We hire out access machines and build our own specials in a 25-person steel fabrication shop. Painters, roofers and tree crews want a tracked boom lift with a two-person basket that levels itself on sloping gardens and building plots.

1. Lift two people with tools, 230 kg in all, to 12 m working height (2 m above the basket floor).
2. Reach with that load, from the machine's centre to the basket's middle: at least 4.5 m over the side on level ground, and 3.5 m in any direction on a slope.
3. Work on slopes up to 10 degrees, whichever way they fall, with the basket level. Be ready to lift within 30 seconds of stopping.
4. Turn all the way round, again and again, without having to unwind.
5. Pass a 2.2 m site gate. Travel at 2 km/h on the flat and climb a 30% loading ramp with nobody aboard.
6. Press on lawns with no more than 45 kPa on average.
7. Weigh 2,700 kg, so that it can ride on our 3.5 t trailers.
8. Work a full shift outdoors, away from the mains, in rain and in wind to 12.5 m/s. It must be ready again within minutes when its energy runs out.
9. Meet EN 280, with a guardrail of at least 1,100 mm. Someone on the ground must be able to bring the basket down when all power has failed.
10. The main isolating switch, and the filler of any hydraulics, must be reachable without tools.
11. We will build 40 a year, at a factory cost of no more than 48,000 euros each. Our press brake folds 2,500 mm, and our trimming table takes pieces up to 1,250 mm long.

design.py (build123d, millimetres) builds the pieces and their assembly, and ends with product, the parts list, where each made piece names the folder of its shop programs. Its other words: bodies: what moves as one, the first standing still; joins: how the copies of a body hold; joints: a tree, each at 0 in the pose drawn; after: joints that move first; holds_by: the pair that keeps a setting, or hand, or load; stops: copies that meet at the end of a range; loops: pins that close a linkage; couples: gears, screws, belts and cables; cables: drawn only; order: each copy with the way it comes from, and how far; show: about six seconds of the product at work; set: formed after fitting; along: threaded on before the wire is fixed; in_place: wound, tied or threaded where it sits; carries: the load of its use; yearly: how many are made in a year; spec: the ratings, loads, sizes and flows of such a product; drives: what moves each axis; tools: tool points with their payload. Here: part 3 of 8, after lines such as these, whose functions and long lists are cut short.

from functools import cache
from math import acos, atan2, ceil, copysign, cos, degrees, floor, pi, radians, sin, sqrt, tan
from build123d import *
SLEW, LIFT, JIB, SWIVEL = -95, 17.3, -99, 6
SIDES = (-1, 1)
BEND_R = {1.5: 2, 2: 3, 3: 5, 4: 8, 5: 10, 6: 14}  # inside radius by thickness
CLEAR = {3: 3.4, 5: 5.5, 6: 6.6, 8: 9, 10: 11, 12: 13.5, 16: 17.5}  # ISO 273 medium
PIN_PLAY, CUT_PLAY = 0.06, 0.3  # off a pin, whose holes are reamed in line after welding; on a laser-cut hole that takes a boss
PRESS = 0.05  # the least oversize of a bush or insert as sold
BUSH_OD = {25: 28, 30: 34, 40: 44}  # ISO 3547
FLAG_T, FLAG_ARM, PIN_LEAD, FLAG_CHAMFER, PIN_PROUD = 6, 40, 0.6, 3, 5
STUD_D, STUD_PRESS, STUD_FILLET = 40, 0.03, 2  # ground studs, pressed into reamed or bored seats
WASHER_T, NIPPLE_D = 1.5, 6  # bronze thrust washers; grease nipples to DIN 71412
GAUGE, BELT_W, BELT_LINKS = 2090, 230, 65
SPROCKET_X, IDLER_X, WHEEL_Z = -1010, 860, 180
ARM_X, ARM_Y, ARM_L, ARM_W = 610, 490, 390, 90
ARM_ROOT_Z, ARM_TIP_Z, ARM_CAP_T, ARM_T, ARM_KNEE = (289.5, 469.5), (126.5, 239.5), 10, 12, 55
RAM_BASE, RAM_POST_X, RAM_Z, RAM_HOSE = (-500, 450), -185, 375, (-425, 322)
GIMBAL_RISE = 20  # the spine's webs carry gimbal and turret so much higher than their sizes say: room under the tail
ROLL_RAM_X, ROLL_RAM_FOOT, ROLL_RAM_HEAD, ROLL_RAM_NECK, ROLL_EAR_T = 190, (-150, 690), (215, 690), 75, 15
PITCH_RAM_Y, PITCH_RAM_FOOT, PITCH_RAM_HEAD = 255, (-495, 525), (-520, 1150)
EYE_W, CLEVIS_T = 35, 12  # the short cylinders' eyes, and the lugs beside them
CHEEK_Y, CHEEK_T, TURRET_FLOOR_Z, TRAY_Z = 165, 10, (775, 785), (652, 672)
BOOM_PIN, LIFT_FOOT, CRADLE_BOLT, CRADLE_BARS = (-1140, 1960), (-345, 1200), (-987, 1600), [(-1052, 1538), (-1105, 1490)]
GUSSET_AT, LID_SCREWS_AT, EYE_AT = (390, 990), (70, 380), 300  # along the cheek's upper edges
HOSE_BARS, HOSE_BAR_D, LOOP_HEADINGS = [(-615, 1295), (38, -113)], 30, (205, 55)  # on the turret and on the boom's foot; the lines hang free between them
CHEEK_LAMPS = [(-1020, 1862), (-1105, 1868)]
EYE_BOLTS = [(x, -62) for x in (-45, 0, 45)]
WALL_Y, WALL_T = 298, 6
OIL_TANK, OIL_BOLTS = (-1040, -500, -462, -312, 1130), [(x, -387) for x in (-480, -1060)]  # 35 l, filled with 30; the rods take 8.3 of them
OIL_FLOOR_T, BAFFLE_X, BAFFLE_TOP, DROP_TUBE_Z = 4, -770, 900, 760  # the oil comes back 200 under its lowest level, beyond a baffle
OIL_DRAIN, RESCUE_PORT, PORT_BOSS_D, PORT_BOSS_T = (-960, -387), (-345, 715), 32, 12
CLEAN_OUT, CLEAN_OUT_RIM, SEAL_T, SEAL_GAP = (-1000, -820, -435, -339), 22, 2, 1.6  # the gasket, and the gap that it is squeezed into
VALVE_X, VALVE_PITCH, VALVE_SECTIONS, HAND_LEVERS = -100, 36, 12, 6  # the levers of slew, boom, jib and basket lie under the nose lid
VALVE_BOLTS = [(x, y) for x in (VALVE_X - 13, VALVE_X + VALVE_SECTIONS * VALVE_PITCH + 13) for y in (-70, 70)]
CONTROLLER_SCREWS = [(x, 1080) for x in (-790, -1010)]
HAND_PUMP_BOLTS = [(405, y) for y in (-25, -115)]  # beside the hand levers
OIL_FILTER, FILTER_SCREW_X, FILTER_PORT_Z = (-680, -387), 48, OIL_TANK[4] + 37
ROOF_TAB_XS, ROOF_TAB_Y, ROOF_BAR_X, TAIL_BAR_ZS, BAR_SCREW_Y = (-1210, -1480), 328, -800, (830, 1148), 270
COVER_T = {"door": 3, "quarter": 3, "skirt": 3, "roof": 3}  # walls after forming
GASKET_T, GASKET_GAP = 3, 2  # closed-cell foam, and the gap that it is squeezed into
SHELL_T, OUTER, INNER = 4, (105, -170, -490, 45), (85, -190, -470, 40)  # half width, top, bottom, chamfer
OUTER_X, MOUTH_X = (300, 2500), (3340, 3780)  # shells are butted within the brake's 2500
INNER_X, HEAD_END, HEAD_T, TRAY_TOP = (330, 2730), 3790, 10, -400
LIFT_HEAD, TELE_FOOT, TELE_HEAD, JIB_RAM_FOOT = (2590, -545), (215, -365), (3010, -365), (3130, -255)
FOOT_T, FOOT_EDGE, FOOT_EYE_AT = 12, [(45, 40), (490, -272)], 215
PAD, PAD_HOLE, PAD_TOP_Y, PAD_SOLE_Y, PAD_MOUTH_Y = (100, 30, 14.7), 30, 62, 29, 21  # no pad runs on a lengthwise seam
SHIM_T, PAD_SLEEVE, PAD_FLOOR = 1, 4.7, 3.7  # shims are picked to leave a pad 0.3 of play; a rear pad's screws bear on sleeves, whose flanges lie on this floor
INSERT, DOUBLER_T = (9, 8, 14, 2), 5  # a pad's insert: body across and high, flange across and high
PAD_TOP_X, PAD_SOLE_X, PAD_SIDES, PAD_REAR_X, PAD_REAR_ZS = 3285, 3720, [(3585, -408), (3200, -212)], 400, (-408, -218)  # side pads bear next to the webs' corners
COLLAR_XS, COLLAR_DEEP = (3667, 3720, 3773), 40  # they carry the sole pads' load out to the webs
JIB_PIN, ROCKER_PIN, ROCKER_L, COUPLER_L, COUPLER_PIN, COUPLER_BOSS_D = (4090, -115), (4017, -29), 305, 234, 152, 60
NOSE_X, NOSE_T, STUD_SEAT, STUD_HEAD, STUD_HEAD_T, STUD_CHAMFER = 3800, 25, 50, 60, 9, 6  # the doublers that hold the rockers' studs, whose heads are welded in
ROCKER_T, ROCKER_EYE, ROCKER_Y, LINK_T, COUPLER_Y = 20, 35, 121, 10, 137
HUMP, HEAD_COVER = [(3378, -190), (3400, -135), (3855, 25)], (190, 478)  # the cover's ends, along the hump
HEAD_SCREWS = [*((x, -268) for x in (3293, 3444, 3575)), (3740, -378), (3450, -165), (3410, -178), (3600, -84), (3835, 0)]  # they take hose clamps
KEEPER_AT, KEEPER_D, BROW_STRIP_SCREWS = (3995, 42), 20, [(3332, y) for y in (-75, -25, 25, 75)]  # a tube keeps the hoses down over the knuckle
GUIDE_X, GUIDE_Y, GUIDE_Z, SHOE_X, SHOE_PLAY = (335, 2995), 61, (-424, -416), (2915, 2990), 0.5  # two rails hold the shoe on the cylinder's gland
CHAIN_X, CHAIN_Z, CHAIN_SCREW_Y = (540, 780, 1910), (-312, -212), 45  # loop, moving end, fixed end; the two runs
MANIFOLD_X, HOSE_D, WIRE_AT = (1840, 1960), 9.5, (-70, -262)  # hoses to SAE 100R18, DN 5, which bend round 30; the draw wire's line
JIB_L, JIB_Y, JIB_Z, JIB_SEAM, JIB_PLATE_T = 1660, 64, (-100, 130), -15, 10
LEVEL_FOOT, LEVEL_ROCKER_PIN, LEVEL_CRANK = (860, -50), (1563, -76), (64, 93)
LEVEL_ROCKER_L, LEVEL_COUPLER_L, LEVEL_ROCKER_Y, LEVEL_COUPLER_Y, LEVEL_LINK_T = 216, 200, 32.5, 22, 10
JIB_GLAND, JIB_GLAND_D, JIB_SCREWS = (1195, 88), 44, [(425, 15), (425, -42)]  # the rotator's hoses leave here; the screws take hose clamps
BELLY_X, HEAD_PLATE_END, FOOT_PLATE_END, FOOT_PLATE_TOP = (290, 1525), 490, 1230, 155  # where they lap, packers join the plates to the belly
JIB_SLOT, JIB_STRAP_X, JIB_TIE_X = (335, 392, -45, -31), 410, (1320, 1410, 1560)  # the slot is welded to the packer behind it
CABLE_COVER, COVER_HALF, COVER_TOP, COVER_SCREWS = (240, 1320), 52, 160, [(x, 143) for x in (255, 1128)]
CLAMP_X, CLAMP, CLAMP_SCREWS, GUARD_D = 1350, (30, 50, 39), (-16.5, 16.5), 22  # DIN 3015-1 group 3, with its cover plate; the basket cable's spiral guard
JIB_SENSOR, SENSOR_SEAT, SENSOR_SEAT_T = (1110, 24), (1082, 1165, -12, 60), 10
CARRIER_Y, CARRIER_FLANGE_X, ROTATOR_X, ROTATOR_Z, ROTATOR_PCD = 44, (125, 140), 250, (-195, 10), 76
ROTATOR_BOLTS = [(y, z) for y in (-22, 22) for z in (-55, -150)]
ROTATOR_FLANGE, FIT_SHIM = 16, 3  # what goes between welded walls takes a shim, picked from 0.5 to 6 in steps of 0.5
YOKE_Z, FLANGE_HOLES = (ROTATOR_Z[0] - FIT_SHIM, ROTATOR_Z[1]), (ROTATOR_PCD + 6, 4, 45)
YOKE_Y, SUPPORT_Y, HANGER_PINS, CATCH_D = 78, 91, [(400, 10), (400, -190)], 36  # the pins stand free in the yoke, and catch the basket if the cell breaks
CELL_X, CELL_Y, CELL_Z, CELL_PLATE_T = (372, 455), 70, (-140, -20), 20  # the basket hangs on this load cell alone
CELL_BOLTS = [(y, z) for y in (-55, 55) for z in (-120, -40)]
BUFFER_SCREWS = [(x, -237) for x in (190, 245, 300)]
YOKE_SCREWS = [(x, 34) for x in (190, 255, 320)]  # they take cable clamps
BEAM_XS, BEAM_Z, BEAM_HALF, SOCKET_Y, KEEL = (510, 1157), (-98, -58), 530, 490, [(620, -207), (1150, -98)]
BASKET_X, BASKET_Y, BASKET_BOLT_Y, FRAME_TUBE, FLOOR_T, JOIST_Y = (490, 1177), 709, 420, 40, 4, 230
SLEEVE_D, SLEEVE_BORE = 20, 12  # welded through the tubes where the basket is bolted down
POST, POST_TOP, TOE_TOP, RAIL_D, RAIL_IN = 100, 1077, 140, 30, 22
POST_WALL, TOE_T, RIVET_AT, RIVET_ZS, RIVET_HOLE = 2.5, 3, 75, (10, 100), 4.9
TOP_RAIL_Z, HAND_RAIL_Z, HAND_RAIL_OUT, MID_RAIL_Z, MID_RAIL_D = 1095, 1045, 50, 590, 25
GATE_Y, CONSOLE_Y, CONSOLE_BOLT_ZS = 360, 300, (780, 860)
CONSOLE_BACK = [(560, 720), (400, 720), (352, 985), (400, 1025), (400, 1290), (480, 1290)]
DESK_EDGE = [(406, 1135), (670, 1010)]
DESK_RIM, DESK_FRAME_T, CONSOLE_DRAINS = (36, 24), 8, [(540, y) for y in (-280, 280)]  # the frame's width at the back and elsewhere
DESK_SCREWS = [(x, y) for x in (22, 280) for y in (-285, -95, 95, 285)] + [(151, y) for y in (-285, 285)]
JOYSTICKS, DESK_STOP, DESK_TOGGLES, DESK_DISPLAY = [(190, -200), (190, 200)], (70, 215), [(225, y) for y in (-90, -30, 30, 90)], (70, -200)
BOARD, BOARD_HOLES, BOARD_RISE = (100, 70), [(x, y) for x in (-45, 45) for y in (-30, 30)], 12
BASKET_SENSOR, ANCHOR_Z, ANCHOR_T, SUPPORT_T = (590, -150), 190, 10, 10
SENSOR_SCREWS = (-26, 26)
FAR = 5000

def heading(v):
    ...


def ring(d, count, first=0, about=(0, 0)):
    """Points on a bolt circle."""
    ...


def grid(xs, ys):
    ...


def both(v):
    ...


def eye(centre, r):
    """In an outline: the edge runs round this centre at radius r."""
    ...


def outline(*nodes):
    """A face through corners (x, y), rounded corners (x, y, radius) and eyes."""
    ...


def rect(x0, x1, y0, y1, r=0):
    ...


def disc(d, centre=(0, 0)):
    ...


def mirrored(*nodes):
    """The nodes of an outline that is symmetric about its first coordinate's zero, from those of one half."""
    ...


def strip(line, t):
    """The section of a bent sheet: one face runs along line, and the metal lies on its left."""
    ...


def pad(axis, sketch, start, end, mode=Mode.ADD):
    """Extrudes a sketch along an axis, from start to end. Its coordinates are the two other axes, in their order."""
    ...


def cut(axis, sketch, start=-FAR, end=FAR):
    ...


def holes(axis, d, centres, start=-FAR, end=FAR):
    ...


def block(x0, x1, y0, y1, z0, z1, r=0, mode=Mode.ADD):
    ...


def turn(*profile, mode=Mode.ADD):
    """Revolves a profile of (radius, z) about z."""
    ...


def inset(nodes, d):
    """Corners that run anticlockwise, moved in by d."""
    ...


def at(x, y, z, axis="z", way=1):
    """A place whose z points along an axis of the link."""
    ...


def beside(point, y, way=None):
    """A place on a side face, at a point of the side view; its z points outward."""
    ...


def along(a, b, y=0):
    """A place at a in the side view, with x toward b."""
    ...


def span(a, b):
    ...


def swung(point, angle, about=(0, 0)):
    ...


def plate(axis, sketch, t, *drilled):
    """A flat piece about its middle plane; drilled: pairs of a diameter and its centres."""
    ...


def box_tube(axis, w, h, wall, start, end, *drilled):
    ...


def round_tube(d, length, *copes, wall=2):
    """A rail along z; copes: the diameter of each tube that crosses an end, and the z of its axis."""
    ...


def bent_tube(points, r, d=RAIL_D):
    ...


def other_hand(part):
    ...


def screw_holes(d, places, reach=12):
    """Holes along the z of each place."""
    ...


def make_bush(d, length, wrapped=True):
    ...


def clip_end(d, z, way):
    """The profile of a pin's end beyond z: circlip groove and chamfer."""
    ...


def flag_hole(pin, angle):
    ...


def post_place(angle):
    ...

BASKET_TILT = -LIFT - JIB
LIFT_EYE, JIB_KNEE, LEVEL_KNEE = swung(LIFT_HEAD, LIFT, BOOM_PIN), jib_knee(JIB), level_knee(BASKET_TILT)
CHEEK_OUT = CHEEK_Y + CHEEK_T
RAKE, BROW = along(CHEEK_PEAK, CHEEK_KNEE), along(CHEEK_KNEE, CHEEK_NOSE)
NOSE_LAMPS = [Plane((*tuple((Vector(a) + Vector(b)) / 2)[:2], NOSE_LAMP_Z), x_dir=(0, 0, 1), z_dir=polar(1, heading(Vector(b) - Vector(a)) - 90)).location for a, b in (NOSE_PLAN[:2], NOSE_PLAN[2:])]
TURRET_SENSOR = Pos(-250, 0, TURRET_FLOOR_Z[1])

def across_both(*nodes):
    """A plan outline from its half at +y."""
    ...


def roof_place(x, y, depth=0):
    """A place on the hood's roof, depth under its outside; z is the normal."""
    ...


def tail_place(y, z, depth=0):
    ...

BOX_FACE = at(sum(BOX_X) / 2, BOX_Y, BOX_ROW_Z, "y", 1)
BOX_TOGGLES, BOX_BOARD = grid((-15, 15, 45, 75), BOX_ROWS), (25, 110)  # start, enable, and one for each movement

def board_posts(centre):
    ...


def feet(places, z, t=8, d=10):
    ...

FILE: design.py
def make_oil_tank_lid():
    rear, front, out, inner, top = OIL_TANK
    z = TRAY_Z[1] + OIL_FLOOR_T
    with BuildPart() as lid:
        pad("y", strip([(rear, z), (rear, top), (front, top), (front, z)], 3), out, inner)
        holes("z", 60, [OIL_FILTER])
        cut("z", rect(*CLEAN_OUT, 20))
        holes("x", CLEAR[16], [RESCUE_PORT], front - 10, FAR)
    return lid.part


FILTER_SCREWS = [(x, 0) for x in both(FILTER_SCREW_X)]


def filter_flange():
    return outline(eye(FILTER_SCREWS[0], 13), eye((0, -0.1), 40), eye(FILTER_SCREWS[1], 13), eye((0, 0.1), 40))


def make_filter_seat():
    return plate("z", filter_flange(), 12, (60, [(0, 0)]), (8, FILTER_SCREWS))


def make_return_filter():
    end = DROP_TUBE_Z - OIL_TANK[4] - 15
    with BuildPart() as unit:
        turn((0, -170), (13, -170), (13, end), (15, end), (15, -170), (29.5, -170), (29.5, 0), (36, 0), (36, 40), (25, 55), (0, 55))
        pad("z", filter_flange(), 0, 8)
        holes("z", CLEAR[8], FILTER_SCREWS)
    return unit.part


def valve_x(k):
    return VALVE_X + (k + 0.5) * VALVE_PITCH


def make_valve_bank():
    z, end = TURRET_FLOOR_Z[1], VALVE_X + VALVE_SECTIONS * VALVE_PITCH
    with BuildPart() as bank:
        block(VALVE_X - 30, end + 30, -90, 90, z, z + 8, 6)
        block(VALVE_X, end, -55, 55, z, z + 110, 4)
        for k in range(VALVE_SECTIONS):
            pad("y", disc(32, (valve_x(k), z + 70)), -115, 115)  # solenoids
        for k in range(VALVE_SECTIONS - HAND_LEVERS, VALVE_SECTIONS):
            pad("z", disc(10, (valve_x(k), 0)), z + 110, z + 175)
            pad("z", disc(22, (valve_x(k), 0)), z + 175, z + 200)
        holes("z", CLEAR[10], VALVE_BOLTS, z, z + 8)
    return bank.part


def make_hand_pump():
    """Its lever lies along the valve bank, and swings up when the nose lid is off."""
    z, (x, y1), (_, y0) = TURRET_FLOOR_Z[1], *HAND_PUMP_BOLTS
    with BuildPart() as pump:
        block(x - 25, x + 25, y0 + 15, y1 - 15, z, z + 70, 5)
        pad("z", disc(26, (x, (y0 + y1) / 2)), z + 70, z + 145)
        pad("x", disc(18, ((y0 + y1) / 2, z + 130)), x - 305, x)
        feet(HAND_PUMP_BOLTS, z, d=8)
    return pump.part


def make_controller():
    x = (CONTROLLER_SCREWS[0][0] - CONTROLLER_SCREWS[1][0]) / 2
    with BuildPart() as unit:
        block(-x - 12, x + 12, -70, 70, 0, 5, 8)
        block(12 - x, x - 12, -68, 68, 5, 45, 10)
        block(-60, 60, 30, 62, 45, 70, 5)  # keyed 121-pole plug
        holes("z", CLEAR[6], [(-x, 0), (x, 0)])
    return unit.part


@cache
def make_inclinometer():
    with BuildPart() as sensor:
        block(-35, 35, -20, 20, 0, 5, 5)
        block(-18, 18, -20, 20, 5, 22, 4)
        pad("y", disc(12, (0, 13)), 20, 34)  # M12 plug
        holes("z", CLEAR[6], [(x, 0) for x in SENSOR_SCREWS])
    return sensor.part


def make_length_sensor():
    with BuildPart() as sensor:
        block(-35, 35, -28, 28, 0, 8, 5)
        block(-18, 18, -28, 28, 8, 45, 10)
        pad("x", disc(10, (0, OUTER[0] + WIRE_AT[0])), 17, 45)  # the wire's outlet
        holes("z", 6, [(x, 0) for x in SENSOR_SCREWS], 0, 8)
    return sensor.part


@cache
def make_work_lamp():
    with BuildPart() as lamp:
        turn((0, -22), (4, -22), (4, 0), (14, 0), (14, 10), (0, 10))
        block(-36, 36, -36, 36, 10, 42, 14)
        cut("z", rect(-31, 31, -31, 31, 10), 38, 42)
    return lamp.part


@cache
def make_lamp_lens():
    return plate("z", rect(-31, 31, -31, 31, 10), 5)


# ---------------------------------------------------------------- boom
def shell_line(section):
    half, top, bottom, corner = section
    return [(0, bottom), (half - corner, bottom), (half, bottom + corner), (half, top), (0, top)]


def pad_holes(place):
    return [place * Pos(x, 0, 0) for x in both(PAD_HOLE)]


# the loaded pads stand in pairs, one on each side of the middle
FRONT_SOLE = [at(PAD_SOLE_X, y, OUTER[2] + SHELL_T, "z", -1) for y in both(PAD_SOLE_Y)]
REAR_TOP = [at(PAD_REAR_X, y, INNER[1], "z", -1) for y in both(PAD_TOP_Y)]
FRONT_PADS = [*FRONT_SOLE, *(at(PAD_TOP_X, y, OUTER[1] - SHELL_T) for y in both(PAD_MOUTH_Y)), *(beside(p, s * (OUTER[0] - SHELL_T)) for s in SIDES for p in PAD_SIDES)]
REAR_PADS = [*REAR_TOP, *(at(PAD_REAR_X, y, INNER[2]) for y in both(PAD_SOLE_Y)), *(beside((PAD_REAR_X, z), s * INNER[0], -s) for s in SIDES for z in PAD_REAR_ZS)]
FOOT_EYE = along(*FOOT_EDGE) * Pos(FOOT_EYE_AT, 0, 30)
BOOM_SENSOR, LENGTH_SENSOR = (150, -190), (190, WIRE_AT[1])
MOUTH = [(MOUTH_X[0], OUTER[1] - 20), (MOUTH_X[1], OUTER[2] + 55)]
RIB_LINE = along((MOUTH[0][0] - 35, MOUTH[0][1]), (MOUTH[1][0] - 57, MOUTH[1][1] + 13))
STRIP_SCREWS, LUG_TIP, HUMP_TOP = [(x, 0) for x in (70, 240, 410)], (2785, -440), along(*HUMP[1:])
LUG_SLOPE = 220  # of the lift lugs' front edges, from their tips
HEAD_COVER_SCREWS = grid((HEAD_COVER[0] + 45, HEAD_COVER[1] - 45), both(INNER[0] - HEAD_T / 2))


@cache
def make_boom_shell():
    with BuildPart() as shell:
        pad("x", strip(shell_line(OUTER), SHELL_T), (OUTER_X[0] - OUTER_X[1]) / 2, (OUTER_X[1] - OUTER_X[0]) / 2)
    return shell.part


@cache
def make_left_mouth_shell():
    with BuildPart() as shell:
        pad("x", strip(shell_line(OUTER), SHELL_T), OUTER_X[1], MOUTH_X[1])
        cut("y", outline((MOUTH_X[0], 0), *MOUTH, (MOUTH_X[1], 0)))
        screw_holes(CLEAR[6], [h for p in FRONT_PADS for h in pad_holes(p)])
        holes("z", CLEAR[6], BROW_STRIP_SCREWS, OUTER[1] - SHELL_T, OUTER[1])  # for the screws' tips
    return shell.part


def make_right_mouth_shell():
    return other_hand(make_left_mouth_shell())


@cache
def make_mouth_rib():
    (x0, z0), (x1, z1) = MOUTH
    with BuildPart() as rib:
        pad("y", outline((x0, z0), (x1 - 22, z1 + 13), (x1 - 92, z1 + 13), (x0 - 70, z0)), -4, 4)
        screw_holes(6, [RIB_LINE * beside(p, 0, 1) for p in STRIP_SCREWS])
    return rib.part


@cache
def make_mouth_strip():
    return plate("y", rect(STRIP_SCREWS[0][0] - 30, STRIP_SCREWS[-1][0] + 30, -12, 12, 4), 3, (CLEAR[6], STRIP_SCREWS))


def make_brow_strip():
    x = BROW_STRIP_SCREWS[0][0]
    return plate("z", rect(x - 9, x + 15, *both(OUTER[0]), 4), 3, (CLEAR[6], BROW_STRIP_SCREWS))


@cache
def make_mouth_collar():
    half, _, bottom, corner = OUTER
    y, z, knee, r = half + DOUBLER_T, bottom - DOUBLER_T, DOUBLER_T * tan(radians(22.5)), BEND_R[DOUBLER_T] + DOUBLER_T
    inside = [(half - corner + knee, z, r), (y, bottom + corner - knee, r), (y, bottom + corner + 20)]
    outside = [(y + 12, bottom + corner + 20), (y + 20, bottom + 25, 25), (half - corner + 18, z - COLLAR_DEEP, 25)]
    nodes = inside + outside
    return plate("x", outline(*nodes, *((-n[0], *n[1:]) for n in reversed(nodes))), 12)


def make_mouth_cap():
    """It doubles the top wherever the rear pads bear hard."""
    return plate("z", rect(OUTER_X[1] - 200, MOUTH_X[0], -92, 92, 6), DOUBLER_T, (CLEAR[6], [(PAD_TOP_X + x, y) for x in both(PAD_HOLE) for y in both(PAD_MOUTH_Y)]), (6, BROW_STRIP_SCREWS))


def make_mouth_saddle():
    half, _, bottom, corner = OUTER
    with BuildPart() as saddle:
        pad("x", strip([(half, bottom + corner + 22), (half, bottom + corner), (half - corner, bottom), (corner - half, bottom), (-half, bottom + corner), (-half, bottom + corner + 22)], DOUBLER_T), PAD_SOLE_X - 60, MOUTH_X[1] + 15)
        screw_holes(CLEAR[6], [h for p in FRONT_SOLE for h in pad_holes(p)])
    return saddle.part

@cache
def make_foot_plate():
    shape = outline(eye((0, 0), 55), FOOT_EDGE[1], (560, -340, 20), (560, -438, 10), (230, -438, 30), (150, -370, 40))
    with BuildPart() as piece:
        pad("y", shape, -FOOT_T / 2, FOOT_T / 2)
        holes("y", 66 + CUT_PLAY, [(0, 0)])
        holes("y", 30, [TELE_FOOT])
        for d, (x, z) in ((6, BOOM_SENSOR), (CLEAR[6], LENGTH_SENSOR)):
            holes("y", d, [(x + dx, z) for dx in SENSOR_SCREWS])
        holes("y", 8, flag_hole(TELE_FOOT, 0))
        screw_holes(12, [FOOT_EYE * beside(b, 0, 1) for b in EYE_BOLTS])
    return piece.part


@cache
def make_foot_ring():
    return plate("y", disc(80), 25, (30, [(0, 0)]))


def make_foot_bar():
    return round_tube(HOSE_BAR_D, 2 * OUTER[0])


@cache
def make_lift_lug():
    shape = outline((*LUG_TIP, 10), (2435, -195, 20), (2375, -205, 15), (2535, -440, 40), eye(LIFT_HEAD, 45))
    return plate("y", shape, FOOT_T, (40, [LIFT_HEAD]), (8, flag_hole(LIFT_HEAD, 90)))


def make_lug_bridge():
    return plate("z", rect(92, 190, -OUTER[0], OUTER[0]), 8)


def pad_block(floor):
    with BuildPart() as piece:
        block(-PAD[0] / 2, PAD[0] / 2, -PAD[1] / 2, PAD[1] / 2, -PAD[2], 0, 6)
        chamfer(piece.edges().group_by(Axis.Z)[0], 1.5)
        holes("z", INSERT[0], [(x, 0) for x in both(PAD_HOLE)])
        holes("z", INSERT[2] + 1, [(x, 0) for x in both(PAD_HOLE)], -PAD[2], -floor)
    return piece.part


@cache
def make_wear_pad():
    return pad_block(INSERT[1])


@cache
def make_rear_pad():
    """It is screwed on from outside, before the booms are nested."""
    return pad_block(PAD_FLOOR)


@cache
def make_pad_sleeve():
    bore, body, flange = CLEAR[6] / 2, (INSERT[0] + PRESS) / 2, INSERT[2] / 2
    with BuildPart() as sleeve:
        turn((bore, 0), (body, 0), (body, -PAD_FLOOR), (flange, -PAD_FLOOR), (flange, -PAD_SLEEVE), (bore, -PAD_SLEEVE))
    return sleeve.part


@cache
def make_pad_shim():
    return plate("z", rect(*both(PAD[0] / 2), *both(PAD[1] / 2), 6), SHIM_T, (CLEAR[6], [(x, 0) for x in both(PAD_HOLE)]))


@cache
def make_pad_insert():
    body, high, flange, t = INSERT
    with BuildPart() as insert:
        turn((3, 0), ((body + PRESS) / 2, 0), ((body + PRESS) / 2, -high), (flange / 2, -high), (flange / 2, -high - t), (3, -high - t))
    return insert.part


def make_sole_strip():
    """It backs the sole's seam, stiffens it over the front pads, and is the way of the cylinder's shoe."""
    return plate("z", rect(INNER_X[0], TELE_HEAD[0] - 12, -39, 39), DOUBLER_T, (6, [(PAD_REAR_X + x, y) for x in both(PAD_HOLE) for y in both(PAD_SOLE_Y)]))


@cache
def make_guide_rail():
    return plate("z", rect(*GUIDE_X, *both((INNER[0] - SHELL_T - GUIDE_Y) / 2)), GUIDE_Z[1] - GUIDE_Z[0])


def make_pad_backer():
    screws = [(PAD_REAR_X + x, y) for x in both(PAD_HOLE) for y in both(PAD_TOP_Y)]
    return plate("z", rect(INNER_X[0] + 5, PAD_REAR_X + 70, -72, 72, 6), DOUBLER_T, (6, screws))


def make_left_inner_shell():
    with BuildPart() as shell:
        pad("x", strip(shell_line(INNER), SHELL_T), *INNER_X)
        screw_holes(CLEAR[6], [h for p in REAR_PADS[:4] for h in pad_holes(p)])
        screw_holes(6, [h for p in REAR_PADS[4:] for h in pad_holes(p)])
        holes("z", CLEAR[6], [(CHAIN_X[1] - 35, CHAIN_SCREW_Y)], INNER[1] - 10, 0)
    return shell.part


def make_right_inner_shell():
    return other_hand(make_left_inner_shell())


def make_wire_lug():
    return plate("z", outline((INNER_X[0] + 4, SHELL_T - INNER[0]), (INNER_X[0] + 24, SHELL_T - INNER[0]), eye((INNER_X[0] + 12, WIRE_AT[0]), 8)), 4, (CLEAR[5], [(INNER_X[0] + 12, WIRE_AT[0])]))


HEAD_NOSE = [(3900, -5, 30), eye(ROCKER_PIN, 45), eye(JIB_PIN, 58), (3900, -178, 60)]


@cache
def make_head_side():
    shape = outline((INNER_X[1], TRAY_TOP), (INNER_X[1], INNER[1]), *HUMP, *HEAD_NOSE, (3765, -178, 50), (3730, -300, 80), (HEAD_END, -375, 10), (HEAD_END, TRAY_TOP))
    with BuildPart() as side:
        pad("y", shape, -HEAD_T / 2, HEAD_T / 2)
        pad("y", outline(eye(KEEPER_AT, 18), *((KEEPER_AT[0] + x, -10) for x in (-40, 30))), -HEAD_T / 2, HEAD_T / 2)
        holes("y", 40, [JIB_PIN])
        holes("y", STUD_HEAD + CUT_PLAY, [ROCKER_PIN])
        holes("y", 30, [TELE_HEAD, JIB_RAM_FOOT])
        holes("y", 8, flag_hole(TELE_HEAD, 0) + flag_hole(JIB_RAM_FOOT, 0) + HEAD_SCREWS)
        screw_holes(6, [HUMP_TOP * Pos(x, 0, 0) for x, y in HEAD_COVER_SCREWS if y > 0], 16)
    return side.part


@cache
def make_head_nose():
    return plate("y", outline((NOSE_X, -12, 15), *HEAD_NOSE, (NOSE_X, -172, 15)), NOSE_T, (40, [JIB_PIN]), (STUD_SEAT, [ROCKER_PIN]), (8, flag_hole(JIB_PIN, 0)))


def make_hose_keeper():
    return round_tube(KEEPER_D, 2 * (INNER[0] - HEAD_T))


def make_head_tray():
    half, _, bottom, corner = INNER
    with BuildPart() as tray:
        pad("x", strip([(-half, TRAY_TOP), (-half, bottom + corner), (corner - half, bottom), (half - corner, bottom), (half, bottom + corner), (half, TRAY_TOP)], SHELL_T), INNER_X[1], HEAD_END)
        holes("z", 18, [(TELE_HEAD[0], 0)])  # to the set screw
    return tray.part


def make_head_top():
    with BuildPart() as top:
        pad("y", strip([*HUMP[::-1], (INNER_X[1], INNER[1])], SHELL_T), HEAD_T - INNER[0], INNER[0] - HEAD_T)
        extrude(HUMP_TOP * rect(HEAD_COVER[0] + 35, HEAD_COVER[1] - 35, -55, 55, 15), 2 * SHELL_T, both=True, mode=Mode.SUBTRACT)  # to the hoses
    return top.part


def make_head_cover():
    return plate("z", rect(*HEAD_COVER, -INNER[0] - 3, INNER[0] + 3, 8), 3, (CLEAR[6], HEAD_COVER_SCREWS))


@cache
def make_rocker_stud():
    """Pressed into its doubler from inside; its head is then welded to the head side, below the face that the jib passes."""
    face, seat, r = INNER[0] - ROCKER_Y - ROCKER_T / 2, (STUD_SEAT + STUD_PRESS) / 2, (STUD_D - PIN_PLAY) / 2
    head, back, shoulder = STUD_HEAD / 2, face - STUD_HEAD_T, -ROCKER_T - STUD_FILLET
    with BuildPart() as stud:
        turn((0, back), (head - STUD_CHAMFER, back), (head, back + STUD_CHAMFER), (head, face), (seat, face),
             (seat, shoulder - 1), (seat - 1, shoulder), (r, shoulder, STUD_FILLET), *clip_end(STUD_D, 0, 1))
    return stud.part


@cache
def make_jib_rocker():
    shape = outline(eye((0, 0), ROCKER_EYE), (108, -43, 110), eye((ROCKER_L, 0), 30), (110, -108, 190))
    with BuildPart() as rocker:
        add(plate("y", shape, ROCKER_T, (BUSH_OD[STUD_D], [(0, 0)]), (BUSH_OD[30], [(ROCKER_L, 0)])))
        holes("x", NIPPLE_D, [(0, 0)], -ROCKER_EYE, 0)  # the stud's bush is greased
    return rocker.part


@cache
def make_rocker_bush():
    with BuildPart() as bush:
        add(make_bush(STUD_D, ROCKER_T))
        holes("x", 4, [(0, ROCKER_T / 2)], -STUD_D, 0)  # under the nipple
    return bush.part


def straight_link(length, radii, t, bores, flags=()):
    return plate("y", outline(eye((0, 0), radii[0]), eye((length, 0), radii[1])), t, *((d, [(x, 0)]) for d, x in zip(bores, (0, length))), *((8, [(x, 0)]) for x in flags))


@cache
def make_jib_coupler():
    return straight_link(COUPLER_L, (30, 30), LINK_T, [30] * 2, (FLAG_ARM, COUPLER_L - FLAG_ARM))


def chain_run(start, end, z):
    pad("x", rect(-55, 55, z - 12, z + 12) - rect(-37, 37, z - 9, z + 9), start, end)


def make_energy_chain():
    loop, r = (CHAIN_X[0], sum(CHAIN_Z) / 2), (CHAIN_Z[1] - CHAIN_Z[0]) / 2
    band = lambda t: outline(eye(loop, r + t), eye((FAR, loop[1]), r + t)) - outline(eye(loop, r - t), eye((FAR, loop[1]), r - t))
    with BuildPart() as chain:
        pad("y", band(12), -55, 55)
        cut("y", band(9), -37, 37)
        cut("y", outline((CHAIN_X[0] + 5, 0), (CHAIN_X[0] + 5, loop[1]), (CHAIN_X[2], loop[1]), (CHAIN_X[2], -FAR), (2 * FAR, -FAR), (2 * FAR, 0)))
        holes("z", CLEAR[6], [(CHAIN_X[2] - 35, y) for y in both(CHAIN_SCREW_Y)])
    return chain.part


def make_chain_end():
    with BuildPart() as chain:
        chain_run(CHAIN_X[0] + 5.2, CHAIN_X[1], CHAIN_Z[1])
        block(CHAIN_X[1] - 70, CHAIN_X[1], -55, 55, CHAIN_Z[1] + 10, INNER[1] - SHELL_T)
        holes("z", 6, [(CHAIN_X[1] - 35, y) for y in both(CHAIN_SCREW_Y)])
    return chain.part


# ---------------------------------------------------------------- jib
@cache
def make_right_jib_back():
    with BuildPart() as back:  # two angles, butted along the top
        pad("x", strip([(0, JIB_Z[1]), (-JIB_Y, JIB_Z[1]), (-JIB_Y, JIB_SEAM)], SHELL_T), *CABLE_COVER)
        holes("y", CLEAR[8], JIB_SCREWS[:1])
    return back.part


def make_left_jib_back():
    with BuildPart() as back:
        add(other_hand(make_right_jib_back()))
        holes("y", JIB_GLAND_D, [JIB_GLAND])
    return back.part


def make_cable_cover():
    with BuildPart() as cover:
        pad("x", strip([(COVER_HALF, JIB_Z[1]), (COVER_HALF, COVER_TOP), (-COVER_HALF, COVER_TOP), (-COVER_HALF, JIB_Z[1])], 2), *CABLE_COVER)
        holes("y", CLEAR[6], COVER_SCREWS)
    return cover.part


@cache
def make_cover_block():
    return plate("y", outline(*mirrored((13, JIB_Z[1]), (13, COVER_TOP - 7, 4))), 12, (6, [(0, COVER_SCREWS[0][1])]))


def make_jib_belly():
    y = JIB_Y - SHELL_T
    with BuildPart() as belly:
        pad("x", strip([(-y, JIB_SEAM + 12), (-y, JIB_Z[0]), (y, JIB_Z[0]), (y, JIB_SEAM + 12)], SHELL_T), *BELLY_X)
        holes("y", 25, [LEVEL_FOOT])
        holes("y", CLEAR[8], flag_hole(LEVEL_FOOT, 0))  # for the tip of the flag's screw
    return belly.part


@cache
def make_jib_ring():
    return plate("y", outline(eye((0, 0), 27), eye((FLAG_ARM, 0), 14)), 10, (25, [(0, 0)]), (8, flag_hole((0, 0), 0)))


@cache
def make_jib_head_plate():
    shape = outline((HEAD_PLATE_END, JIB_Z[0]), (HEAD_PLATE_END, JIB_Z[1], 8), (240, JIB_Z[1]), eye((15, 35), 120), (300, JIB_Z[0])) - rect(*JIB_SLOT, 6.5)
    return plate("y", shape, JIB_PLATE_T, (66 + CUT_PLAY, [(0, 0)]), (COUPLER_BOSS_D + CUT_PLAY, [(COUPLER_PIN, 0)]), (8, JIB_SCREWS))


def jib_packer(start, end, *drilled):
    """It lies on the flat of the belly's side, and is butted to the back's edge."""
    return plate("y", rect(start, end, JIB_Z[0] + SHELL_T + BEND_R[SHELL_T], JIB_SEAM), SHELL_T, *drilled)


@cache
def make_head_packer():
    return jib_packer(BELLY_X[0], HEAD_PLATE_END, (CLEAR[8], JIB_SCREWS[1:]))


@cache
def make_foot_packer():
    return jib_packer(FOOT_PLATE_END, BELLY_X[1])


def make_jib_strap():
    return plate("z", rect(JIB_STRAP_X, HEAD_PLATE_END, *both(JIB_Y + JIB_PLATE_T), 3), JIB_PLATE_T)


def make_jib_tie():
    """It carries the back's top on between the foot plates, which shuts the box against twist; its horns run out beside the levelling links."""
    start, throat, end = JIB_TIE_X
    return plate("z", rect(start, end, *both(JIB_Y)) - across_both((throat, JIB_Y - 14, 45), (end + 10, JIB_Y - 6)), JIB_PLATE_T, (6, grid([CLAMP_X], CLAMP_SCREWS)))


def make_cable_clamp():
    long, wide, high = CLAMP
    with BuildPart() as clamp:
        block(*both(long / 2), *both(wide / 2), 0, high, 4)
        holes("x", GUARD_D, [(0, (high - 3) / 2)])
        holes("z", CLEAR[6], grid([0], CLAMP_SCREWS))
    return clamp.part


def make_sensor_seat():
    return plate("y", rect(*SENSOR_SEAT, 6), SENSOR_SEAT_T, (6, [(JIB_SENSOR[0], JIB_SENSOR[1] + z) for z in SENSOR_SCREWS]))


@cache
def make_jib_foot_plate():
    shape = outline((FOOT_PLATE_END, JIB_Z[0], 8), (FOOT_PLATE_END, JIB_Z[1], 8), (1340, FOOT_PLATE_TOP, 60), (1490, FOOT_PLATE_TOP, 100), eye((JIB_L, 0), 98), eye(LEVEL_ROCKER_PIN, 32))
    return plate("y", shape, JIB_PLATE_T, (40, [(JIB_L, 0)]), (25, [LEVEL_ROCKER_PIN]), (8, flag_hole((JIB_L, 0), -45) + flag_hole(LEVEL_ROCKER_PIN, 180)))


@cache
def make_level_rocker():
    return straight_link(LEVEL_ROCKER_L, (27, 23), LEVEL_LINK_T, (40 + CUT_PLAY, 25), [LEVEL_ROCKER_L - FLAG_ARM])


@cache
def make_level_coupler():
    return straight_link(LEVEL_COUPLER_L, (23, 28), LEVEL_LINK_T, (BUSH_OD[25], 40 + CUT_PLAY))


# ---------------------------------------------------------------- rotator and basket support
@cache
def make_carrier_side():
    x = CARRIER_FLANGE_X[0]
    shape = outline(eye(LEVEL_CRANK, 26), eye((0, 0), 44), (70, -62, 20), (105, -180), (x, -180), (x, 2))
    return plate("y", shape, 10, (56 + CUT_PLAY, [(0, 0)]), (25, [LEVEL_CRANK]), (8, flag_hole(LEVEL_CRANK, -90)))


def make_carrier_flange():
    return plate("x", rect(-72, 72, -185, 5, 8), CARRIER_FLANGE_X[1] - CARRIER_FLANGE_X[0], (CLEAR[12], ROTATOR_BOLTS))


def make_rotator_body():
    low, high, foot = *ROTATOR_Z, CARRIER_FLANGE_X[1] - ROTATOR_X
    with BuildPart() as body:
        pad("z", disc(116), low + ROTATOR_FLANGE + 0.2, high - ROTATOR_FLANGE - 0.2)
        block(foot, foot + 24, -66, 66, -172, -20, 3)
        block(foot + 20, -40, -36, 36, -165, -30)
        block(foot + 24, foot + 58, 30, 62, -140, -60, 3)  # holding valves
        holes("z", 70.1, [(0, 0)])
        holes("x", 12, ROTATOR_BOLTS, foot, foot + 26)
    return body.part


def make_rotator_shaft():
    (low, high), t = ROTATOR_Z, ROTATOR_FLANGE
    with BuildPart() as shaft:
        turn((0, low), (50, low), (50, low + t), (35, low + t), (35, high - t), (50, high - t), (50, high), (0, high))
        for z in (low, high - t):
            holes("z", 10, ring(*FLANGE_HOLES), z, z + t)
    return shaft.part


def make_rotator_shim():
    return plate("z", disc(108), FIT_SHIM, (CLEAR[10], ring(*FLANGE_HOLES)))


@cache
def make_yoke_side():
    low, high = YOKE_Z
    shape = outline((170, -256, 8), (350, -256, 20), (440, -222, 20), (440, 45, 20), (170, 45, 8), (170, high), (335, high, 25), (335, low, 25), (170, low))
    return plate("y", shape, 10, (CATCH_D, HANGER_PINS), (CLEAR[8], BUFFER_SCREWS), (8, YOKE_SCREWS))


@cache
def make_yoke_plate():
    return plate("z", rect(172, 360, -YOKE_Y, YOKE_Y), 15, (CLEAR[10], ring(*FLANGE_HOLES, (ROTATOR_X, 0))))


def make_buffer():
    with BuildPart() as buffer:
        block(155, 345, -95, 95, -335, -258, 8)
        for s in SIDES:
            block(175, 315, *sorted((s * (YOKE_Y - 12), s * YOKE_Y)), -258, -224)
        holes("y", 8, BUFFER_SCREWS)
    return buffer.part


def make_yoke_front():
    return plate("x", rect(-YOKE_Y, YOKE_Y, *YOKE_Z), CELL_PLATE_T, (CLEAR[12], CELL_BOLTS))


def make_load_cell():
    """A parallelogram in one block: it reads the upright force alone, wherever the load stands."""
    (rear, front), (low, high) = CELL_X, CELL_Z
    with BuildPart() as cell:
        block(rear, front, -CELL_Y, CELL_Y, low, high)
        cut("y", rect(rear + 30, front - 30, low + 14, high - 14, 10))
        pad("z", disc(14, (front - 14, 30)), high, high + 16)  # M12 plug
        for start in (rear, front - 26):
            holes("x", 12, CELL_BOLTS, start, start + 26)
    return cell.part


def make_support_back():
    return plate("x", rect(-SUPPORT_Y, SUPPORT_Y, CELL_Z[0] - 5, CELL_Z[1] + 5), CELL_PLATE_T, (CLEAR[12], CELL_BOLTS))


@cache
def make_support_plate():
    end = BEAM_XS[1] - 30
    sensor = [(BASKET_SENSOR[0] + x, BASKET_SENSOR[1]) for x in SENSOR_SCREWS]
    shape = outline((365, -222, 25), (365, 45, 25), (440, 45, 15), (478, CELL_Z[1] + 10), (478, BEAM_Z[0]), (BEAM_XS[0] + 30, BEAM_Z[0]), (BEAM_XS[0] + 30, BEAM_Z[1] - 6), (end, BEAM_Z[1] - 6), (end, BEAM_Z[0] - (KEEL[1][0] - end) * (KEEL[1][1] - KEEL[0][1]) / (KEEL[1][0] - KEEL[0][0])), KEEL[0], (470, -222))
    windows = rect(485, 545, -190, -130, 18) + outline((730, -124, 8), (830, -124, 8), (830, -144, 8), (730, -164, 8))
    return plate("y", shape - windows, SUPPORT_T, (30, HANGER_PINS), (8, flag_hole(HANGER_PINS[0], -90) + flag_hole(HANGER_PINS[1], 90)), (6, sensor))


BASKET_BOLTS = grid((BASKET_X[0] + FRAME_TUBE / 2, BASKET_X[1] - FRAME_TUBE / 2), both(BASKET_BOLT_Y))


@cache
def make_cross_beam():
    return box_tube("y", 60, BEAM_Z[1] - BEAM_Z[0], 4, -BEAM_HALF, BEAM_HALF, ("z", SLEEVE_D, [(0, y) for y in both(BASKET_BOLT_Y)]))


@cache
def make_sleeve(length):
    with BuildPart() as sleeve:
        pad("z", disc(SLEEVE_D) - disc(SLEEVE_BORE), 0, length)
    return sleeve.part


def make_keel():
    end, y = span(*KEEL), SUPPORT_Y + SUPPORT_T
    shape = across_both((0, y + 25), (end - 30, 380), (end, 380), (end, 320), (150, y + 6, 15), (end - 50, y + 6, 5), (end - 50, y - 30, 5), (140, y - 30, 20))
    return plate("z", shape, 6)


def make_lamp_bracket():
    notches = Sketch([rect(y - 15, y + 15, z - 15, 0, 12) for y, z in CELL_BOLTS[::2]])  # a driver's way to the load cell's bolts
    return plate("x", rect(-SUPPORT_Y, SUPPORT_Y, -170, -104) - notches, 6, (CLEAR[8], [(0, -140)]))


@cache
def make_tool_socket():
    return box_tube("z", 70, 70, 3, -118, 130, ("x", 11, [(0, z) for z in (-20, 40, 100)]))


# ---------------------------------------------------------------- basket
FLOOR_Z = BEAM_Z[1] + FRAME_TUBE
POST_SECTION = [(0, POST, 4), (0, 0, 55), (POST, 0, 4), (POST, FRAME_TUBE, 4), (FRAME_TUBE, POST, 4)]
CORNERS = [Pos(x, y) * Rot(0, 0, a) for x, y, a in ((BASKET_X[0], -BASKET_Y, 0), (BASKET_X[1], -BASKET_Y, 90), (BASKET_X[1], BASKET_Y, 180), (BASKET_X[0], BASKET_Y, 270))]
RAIL_XS, RAIL_Y, UPRIGHT_Y = (BASKET_X[0] + RAIL_IN, BASKET_X[1] - RAIL_IN), BASKET_Y - RAIL_IN, CONSOLE_Y + RAIL_D / 2
TOP_RAIL = [(x, y, TOP_RAIL_Z) for x, y in ((RAIL_XS[0], CONSOLE_Y + 1), (RAIL_XS[0], RAIL_Y), (RAIL_XS[1], RAIL_Y), (RAIL_XS[1], -RAIL_Y), (RAIL_XS[0], -RAIL_Y), (RAIL_XS[0], -CONSOLE_Y - 1))]
HAND_RAIL = [(x, s * (BASKET_Y + HAND_RAIL_OUT), HAND_RAIL_Z) for x, s in ((BASKET_X[0] + 10, 1), (BASKET_X[1] + HAND_RAIL_OUT, 1), (BASKET_X[1] + HAND_RAIL_OUT, -1), (BASKET_X[0] + 10, -1))]
TOP_RAIL_R, HAND_RAIL_R, SHORT_SIDE = 90, 75, BASKET_X[1] - BASKET_X[0] - 2 * POST
DESK = along(*DESK_EDGE)
DESK_BOARD = (110, 0)
POST_RIVETS = [p for z in RIVET_ZS for p in (at(RIVET_AT, -TOE_T, z, "y", -1), at(-TOE_T, RIVET_AT, z, "x", -1))]
END_RIVETS = grid(both(BASKET_Y - RIVET_AT), RIVET_ZS)
INNER_FACE = Pos((POST + FRAME_TUBE) / 2, (POST + FRAME_TUBE) / 2, ANCHOR_Z) * Rot(0, 0, 45)


@cache
def make_corner_post():
    with BuildPart() as post:
        pad("z", outline(*POST_SECTION) - outline(*inset(POST_SECTION, POST_WALL)), BEAM_Z[1], POST_TOP)
        screw_holes(RIVET_HOLE, POST_RIVETS, 8)
    return post.part


@cache
def make_post_cap():
    return plate("z", outline(*POST_SECTION), TOP_RAIL_Z - RAIL_D / 2 - POST_TOP)


@cache
def make_long_sill():
    return box_tube("y", FRAME_TUBE, FRAME_TUBE, 2, POST - BASKET_Y, BASKET_Y - POST, ("z", SLEEVE_D, [(0, y) for y in both(BASKET_BOLT_Y)]))


@cache
def make_short_sill():
    return box_tube("x", FRAME_TUBE, FRAME_TUBE, 2, -SHORT_SIDE / 2, SHORT_SIDE / 2)


@cache
def make_joist():
    return box_tube("x", FRAME_TUBE, FRAME_TUBE, 2, BASKET_X[0] + FRAME_TUBE, BASKET_X[1] - FRAME_TUBE)


def make_basket_floor():
    notch = [(POST, 0), (POST, FRAME_TUBE), (FRAME_TUBE, POST), (0, POST)][::-1]
    shape = outline(*(tuple((corner * Pos(*p)).position)[:2] for corner in CORNERS for p in notch))
    return plate("z", shape, FLOOR_T, (CLEAR[10], BASKET_BOLTS), (14, grid((620, 835, 1050), (-560, 0, 560))))  # and drains


@cache
def make_side_toe_board():
    return plate("y", rect(BASKET_X[0] + 58, BASKET_X[1] - 58, BEAM_Z[1], TOE_TOP, 4), TOE_T, (RIVET_HOLE, grid((BASKET_X[0] + RIVET_AT, BASKET_X[1] - RIVET_AT), RIVET_ZS)))


def make_inner_toe_board():
    return plate("x", rect(58 - BASKET_Y, BASKET_Y - 58, BEAM_Z[1], TOE_TOP, 4), TOE_T, (RIVET_HOLE, END_RIVETS))


def make_entry_toe_board():
    y = BASKET_Y - 58
    return plate("x", outline(*mirrored((y, BEAM_Z[1], 4), (y, TOE_TOP, 4), (GATE_Y, TOE_TOP, 30), (GATE_Y - 90, 82, 30))), TOE_T, (RIVET_HOLE, END_RIVETS))


def make_top_rail():
    return bent_tube(TOP_RAIL, TOP_RAIL_R)


def make_hand_rail():
    return bent_tube(HAND_RAIL, HAND_RAIL_R)


@cache
def make_rail_cap():
    return plate("z", disc(RAIL_D), 3)


@cache
def make_anchor_pad():
    """Across the inner face of a corner post, so that a lanyard's pull goes into the post's corners."""
    half = span(POST_SECTION[3][:2], POST_SECTION[4][:2]) / 2 - 3
    return plate("x", rect(-half, half, -75, 75, 6), ANCHOR_T)


@cache
def make_anchor_eye():
    """Upright, in the plane of the pull."""
    return plate("y", outline((0, -55), eye((26, 0), 26), (0, 55)), ANCHOR_T, (24, [(26, 0)]))


@cache
def make_rail_lug():
    return plate("z", rect(62, 92, RAIL_D / 2 - HAND_RAIL_OUT, 0), 10)


UPRIGHT_L = TOP_RAIL_Z - FLOOR_Z - FLOOR_T


@cache
def make_gate_upright():
    return round_tube(RAIL_D, UPRIGHT_L - 6, (RAIL_D, UPRIGHT_L))


@cache
def make_console_upright():
    with BuildPart() as upright:
        add(make_gate_upright())
        holes("x", CLEAR[8], [(0, z - FLOOR_Z - FLOOR_T) for z in CONSOLE_BOLT_ZS])
    return upright.part


@cache
def make_side_rail():
    return round_tube(MID_RAIL_D, SHORT_SIDE)


def coped_rail(length):
    return round_tube(MID_RAIL_D, length - 8, (RAIL_D, length))


@cache
def make_gate_rail():
    return coped_rail(BASKET_Y - POST - GATE_Y)


@cache
def make_console_rail():
    return coped_rail(BASKET_Y - POST - UPRIGHT_Y)


def make_knee_rail():
    return round_tube(MID_RAIL_D, 2 * UPRIGHT_Y - 16, (RAIL_D, -8), (RAIL_D, 2 * UPRIGHT_Y - 8))


@cache
def make_console_beam():
    return box_tube("y", FRAME_TUBE, 120, 2, 0, BASKET_Y - POST - UPRIGHT_Y - RAIL_D / 2)


def make_drop_bar():
    return round_tube(MID_RAIL_D, 2 * GATE_Y - 30, (38, -15), (38, 2 * GATE_Y - 15), wall=3)


@cache
def make_drop_sleeve():
    with BuildPart() as sleeve:
        pad("z", disc(38) - disc(31), 0, 44)
    return sleeve.part


@cache
def make_console_side():
    shape = outline(*((*p, 8) for p in CONSOLE_BACK), (528, 1170, 40), (680, 1045, 20), (680, 975, 20))
    return plate("y", shape, 3, (CLEAR[8], [(RAIL_XS[0], z) for z in CONSOLE_BOLT_ZS]))


CONSOLE_IN, CONSOLE_PLUG, CANISTER_SCREWS = CONSOLE_Y - 3, (450, 0), [(490, y) for y in (-230, -90)]


def make_console_back():
    with BuildPart() as back:
        pad("y", strip(CONSOLE_BACK[::-1], 2), -CONSOLE_IN, CONSOLE_IN)
        holes("z", 32.2, [CONSOLE_PLUG], 700, 740)
        holes("z", CLEAR[6], CANISTER_SCREWS, 700, 740)
        holes("z", 5.5, CONSOLE_DRAINS, 700, 740)
    return back.part


DESK_L = span(*DESK_EDGE)
CONSOLE_FRONT = [(556, 722), tuple(swung((DESK_L - 2, -GASKET_GAP - DESK_FRAME_T), heading(Vector(DESK_EDGE[1]) - Vector(DESK_EDGE[0])), DESK_EDGE[0]))[:2]]


def make_console_front():
    return plate("z", rect(0, span(*CONSOLE_FRONT), -CONSOLE_IN, CONSOLE_IN), 2)


def desk_rim(start, out, t, bore):
    back, rim = DESK_RIM
    return plate("z", rect(start, DESK_L, -out, out) - rect(back, DESK_L - rim, rim - CONSOLE_IN, CONSOLE_IN - rim, 10), t, (bore, DESK_SCREWS))


def make_desk_frame():
    """Welded all round to the console's back, sides and front."""
    return desk_rim(0.3, CONSOLE_IN, DESK_FRAME_T, 6)


def make_desk_gasket():
    return desk_rim(2, CONSOLE_IN - 1, GASKET_T, CLEAR[6])


def make_desk():
    shape = rect(0, DESK_L, 1 - CONSOLE_IN, CONSOLE_IN - 1, 4)
    return plate("z", shape, 2, (CLEAR[6], DESK_SCREWS), (32.2, [*JOYSTICKS, DESK_DISPLAY]), (22.3, [DESK_STOP]), (12.2, DESK_TOGGLES), (4.2, board_posts(DESK_BOARD)))


@cache
def make_joystick():
    with BuildPart() as stick:
        turn((0, -45), (16, -45), (16, 0), (34, 0), (34, 6), (24, 22), (13, 45), (13, 55), (19, 75, 20), (19, 118, 14), (0, 122))
    return stick.part


def make_display():
    with BuildPart() as display:
        pad("z", disc(32), -25, 0)
        block(-42, 42, -60, 60, 0, 22, 8)
        cut("z", rect(-30, 30, -48, 48, 3), 21, 22)
    return display.part


@cache
def make_toggle():
    with BuildPart() as switch:
        block(-15, 15, -8, 8, -28, -2)
        turn((0, -2), (6, -2), (6, 10), (2.2, 10), (3, 26, 2), (0, 27))
    return switch.part


def make_console_plug():
    with BuildPart() as plug:
        turn((0, -14), (16, -14), (16, 0), (26, 0), (26, 8), (21, 10), (21, 55), (12, 75), (0, 75))
    return plug.part


def make_canister():
    (x, y0), (_, y1) = CANISTER_SCREWS
    with BuildPart() as canister:
        pad("y", disc(66, (x, 662)), y0 - 50, y1 + 45)
        for y in (y0, y1):
            block(x - 14, x + 14, y - 12, y + 12, 685, CONSOLE_BACK[0][1])
        holes("z", 6, CANISTER_SCREWS, 702, 730)
    return canister.part


@cache
def make_node_board():
    with BuildPart() as board:
        block(-BOARD[0] / 2, BOARD[0] / 2, -BOARD[1] / 2, BOARD[1] / 2, 0, 1.6)
        holes("z", 3.2, BOARD_HOLES)
    return board.part


@cache
def make_board_post():
    with BuildPart() as post:
        pad("z", disc(4.2) - disc(3), 0, BOARD_RISE)
    return post.part


STOP_D, STOP_COLLAR, STOP_DEEP = 22, 29.5, 47


@cache
def make_emergency_stop_body():
    with BuildPart() as body:
        turn((0, -13), (STOP_D / 2, -13), (STOP_D / 2, 0), (STOP_COLLAR / 2, 0), (STOP_COLLAR / 2, 11, 1.2), (9.1, 11), (9.1, 5), (0, 5))
    return body.part


@cache
def make_emergency_stop_head():
    with BuildPart() as head:
        turn((0, 10), (9, 10), (9, 20), (20, 20, 1.5), (20, 39, 9.5), (0, 39))
    return head.part


@cache
def make_emergency_stop_nut():
    with BuildPart() as nut:
        pad("z", disc(29) - disc(STOP_D), -8, -2)
    return nut.part


@cache
def make_emergency_stop_contacts():
    with BuildPart() as contacts:
        block(-STOP_COLLAR / 2, STOP_COLLAR / 2, -STOP_COLLAR / 2, STOP_COLLAR / 2, -19, -13, 2)
        block(-10, 10, -19, 19, -STOP_DEEP, -19)
    return contacts.part


TRACK = {s: Pos(0, s * GAUGE / 2, 0) for s in SIDES}
ARM = {(e, s): Pos(e * ARM_X, s * ARM_Y, 0) * Rot(0, 0, 90 * s) for e in SIDES for s in SIDES}

HUB = {s: TRACK[s] * at(SPROCKET_X, 0, WHEEL_Z, "y", -s) for s in SIDES}
WIDEN = {s: Pos(RAM_BASE[0], s * RAM_BASE[1], RAM_Z) * Rot(0, 0, s * heading(post_place(0) - RAM_BASE)) * Rot(-90 * s, 0, 0) for s in SIDES}
TABLE = Rot(0, 0, SLEW)
TURRET = Pos(0, 0, GIMBAL_RISE) * TABLE
POST_TOPS = [Pos(RAM_POST_X, s * (ARM_Y + ARM_L), RAM_Z - EYE_W / 2 - 0.2) for s in SIDES]
ARM_BOSSES = [arm * Pos(0, 0, sum(ARM_ROOT_Z) / 2) * Rot(0, 0, 90 - 50 * e * s) for (e, s), arm in ARM.items()]  # turned so that a grease gun reaches their nipples
TIP_BOSSES = [arm * Pos(ARM_L, 0, sum(ARM_TIP_Z) / 2) * Rot(0, 0, 50 * s - 90) for (e, s), arm in ARM.items()]
ROLLER = TURRET * Pos(ROLL_RAM_X, *ROLL_RAM_FOOT) * Rot(0, 0, 90)
PITCHER = {s: TURRET * along(PITCH_RAM_FOOT, PITCH_RAM_HEAD, s * PITCH_RAM_Y) for s in SIDES}
LIFTER = TURRET * along(LIFT_FOOT, LIFT_EYE)
BOOM = TURRET * Pos(BOOM_PIN[0], 0, BOOM_PIN[1]) * Rot(0, -LIFT, 0)
EXTENDER, JIBBER = BOOM * along(TELE_FOOT, TELE_HEAD), BOOM * along(JIB_RAM_FOOT, JIB_KNEE)
FLY = BOOM * Pos(JIB_PIN[0], 0, JIB_PIN[1]) * Rot(0, -JIB, 0)
LEVELLER = FLY * along(LEVEL_FOOT, LEVEL_KNEE)
CARRIER = FLY * Pos(JIB_L, 0, 0) * Rot(0, -BASKET_TILT, 0)
BASKET = CARRIER * Pos(ROTATOR_X, 0, 0) * Rot(0, 0, SWIVEL) * Pos(-ROTATOR_X, 0, 0)
PANEL, DESK_TOP = TURRET * BOX_FACE, BASKET * DESK * Pos(0, 0, 2)
BOARD_SEATS = {"turret": PANEL * at(*BOX_BOARD, 0, "z", -1), "basket": DESK_TOP * at(*DESK_BOARD, 0, "z", -1)}
SENSORS = {"turret": TURRET * TURRET_SENSOR, "boom": BOOM * beside(BOOM_SENSOR, OUTER[0] + FOOT_T), "jib": FLY * beside(JIB_SENSOR, JIB_Y + SENSOR_SEAT_T) * Rot(0, 0, -90),
           "basket": BASKET * beside(BASKET_SENSOR, SUPPORT_Y + SUPPORT_T)}
DRAW_WIRE = BOOM * beside(LENGTH_SENSOR, -OUTER[0], 1)
CONTROLLER = TURRET * at((CONTROLLER_SCREWS[0][0] + CONTROLLER_SCREWS[1][0]) / 2, WALL_Y + WALL_T, CONTROLLER_SCREWS[0][1], "y")
TURRET_LAMPS = [TURRET * p for p in (*NOSE_LAMPS, *(beside(c, s * CHEEK_OUT) for s in SIDES for c in CHEEK_LAMPS))]
BASKET_LAMP = BASKET * at(706, 0, -140, "x")
NOSE_EYE = TURRET * BROW * Pos(EYE_AT, 0, 12)
BARS = [TURRET * p for p in (roof_place(ROOF_BAR_X, 0, COVER_T["roof"] + 7.5), *(tail_place(0, z, COVER_T["roof"] + 7.5) for z in TAIL_BAR_ZS))]
ROCKERS = [BOOM * along(ROCKER_PIN, JIB_KNEE, s * ROCKER_Y) for s in SIDES]
WALL_OUT = WALL_Y + WALL_T
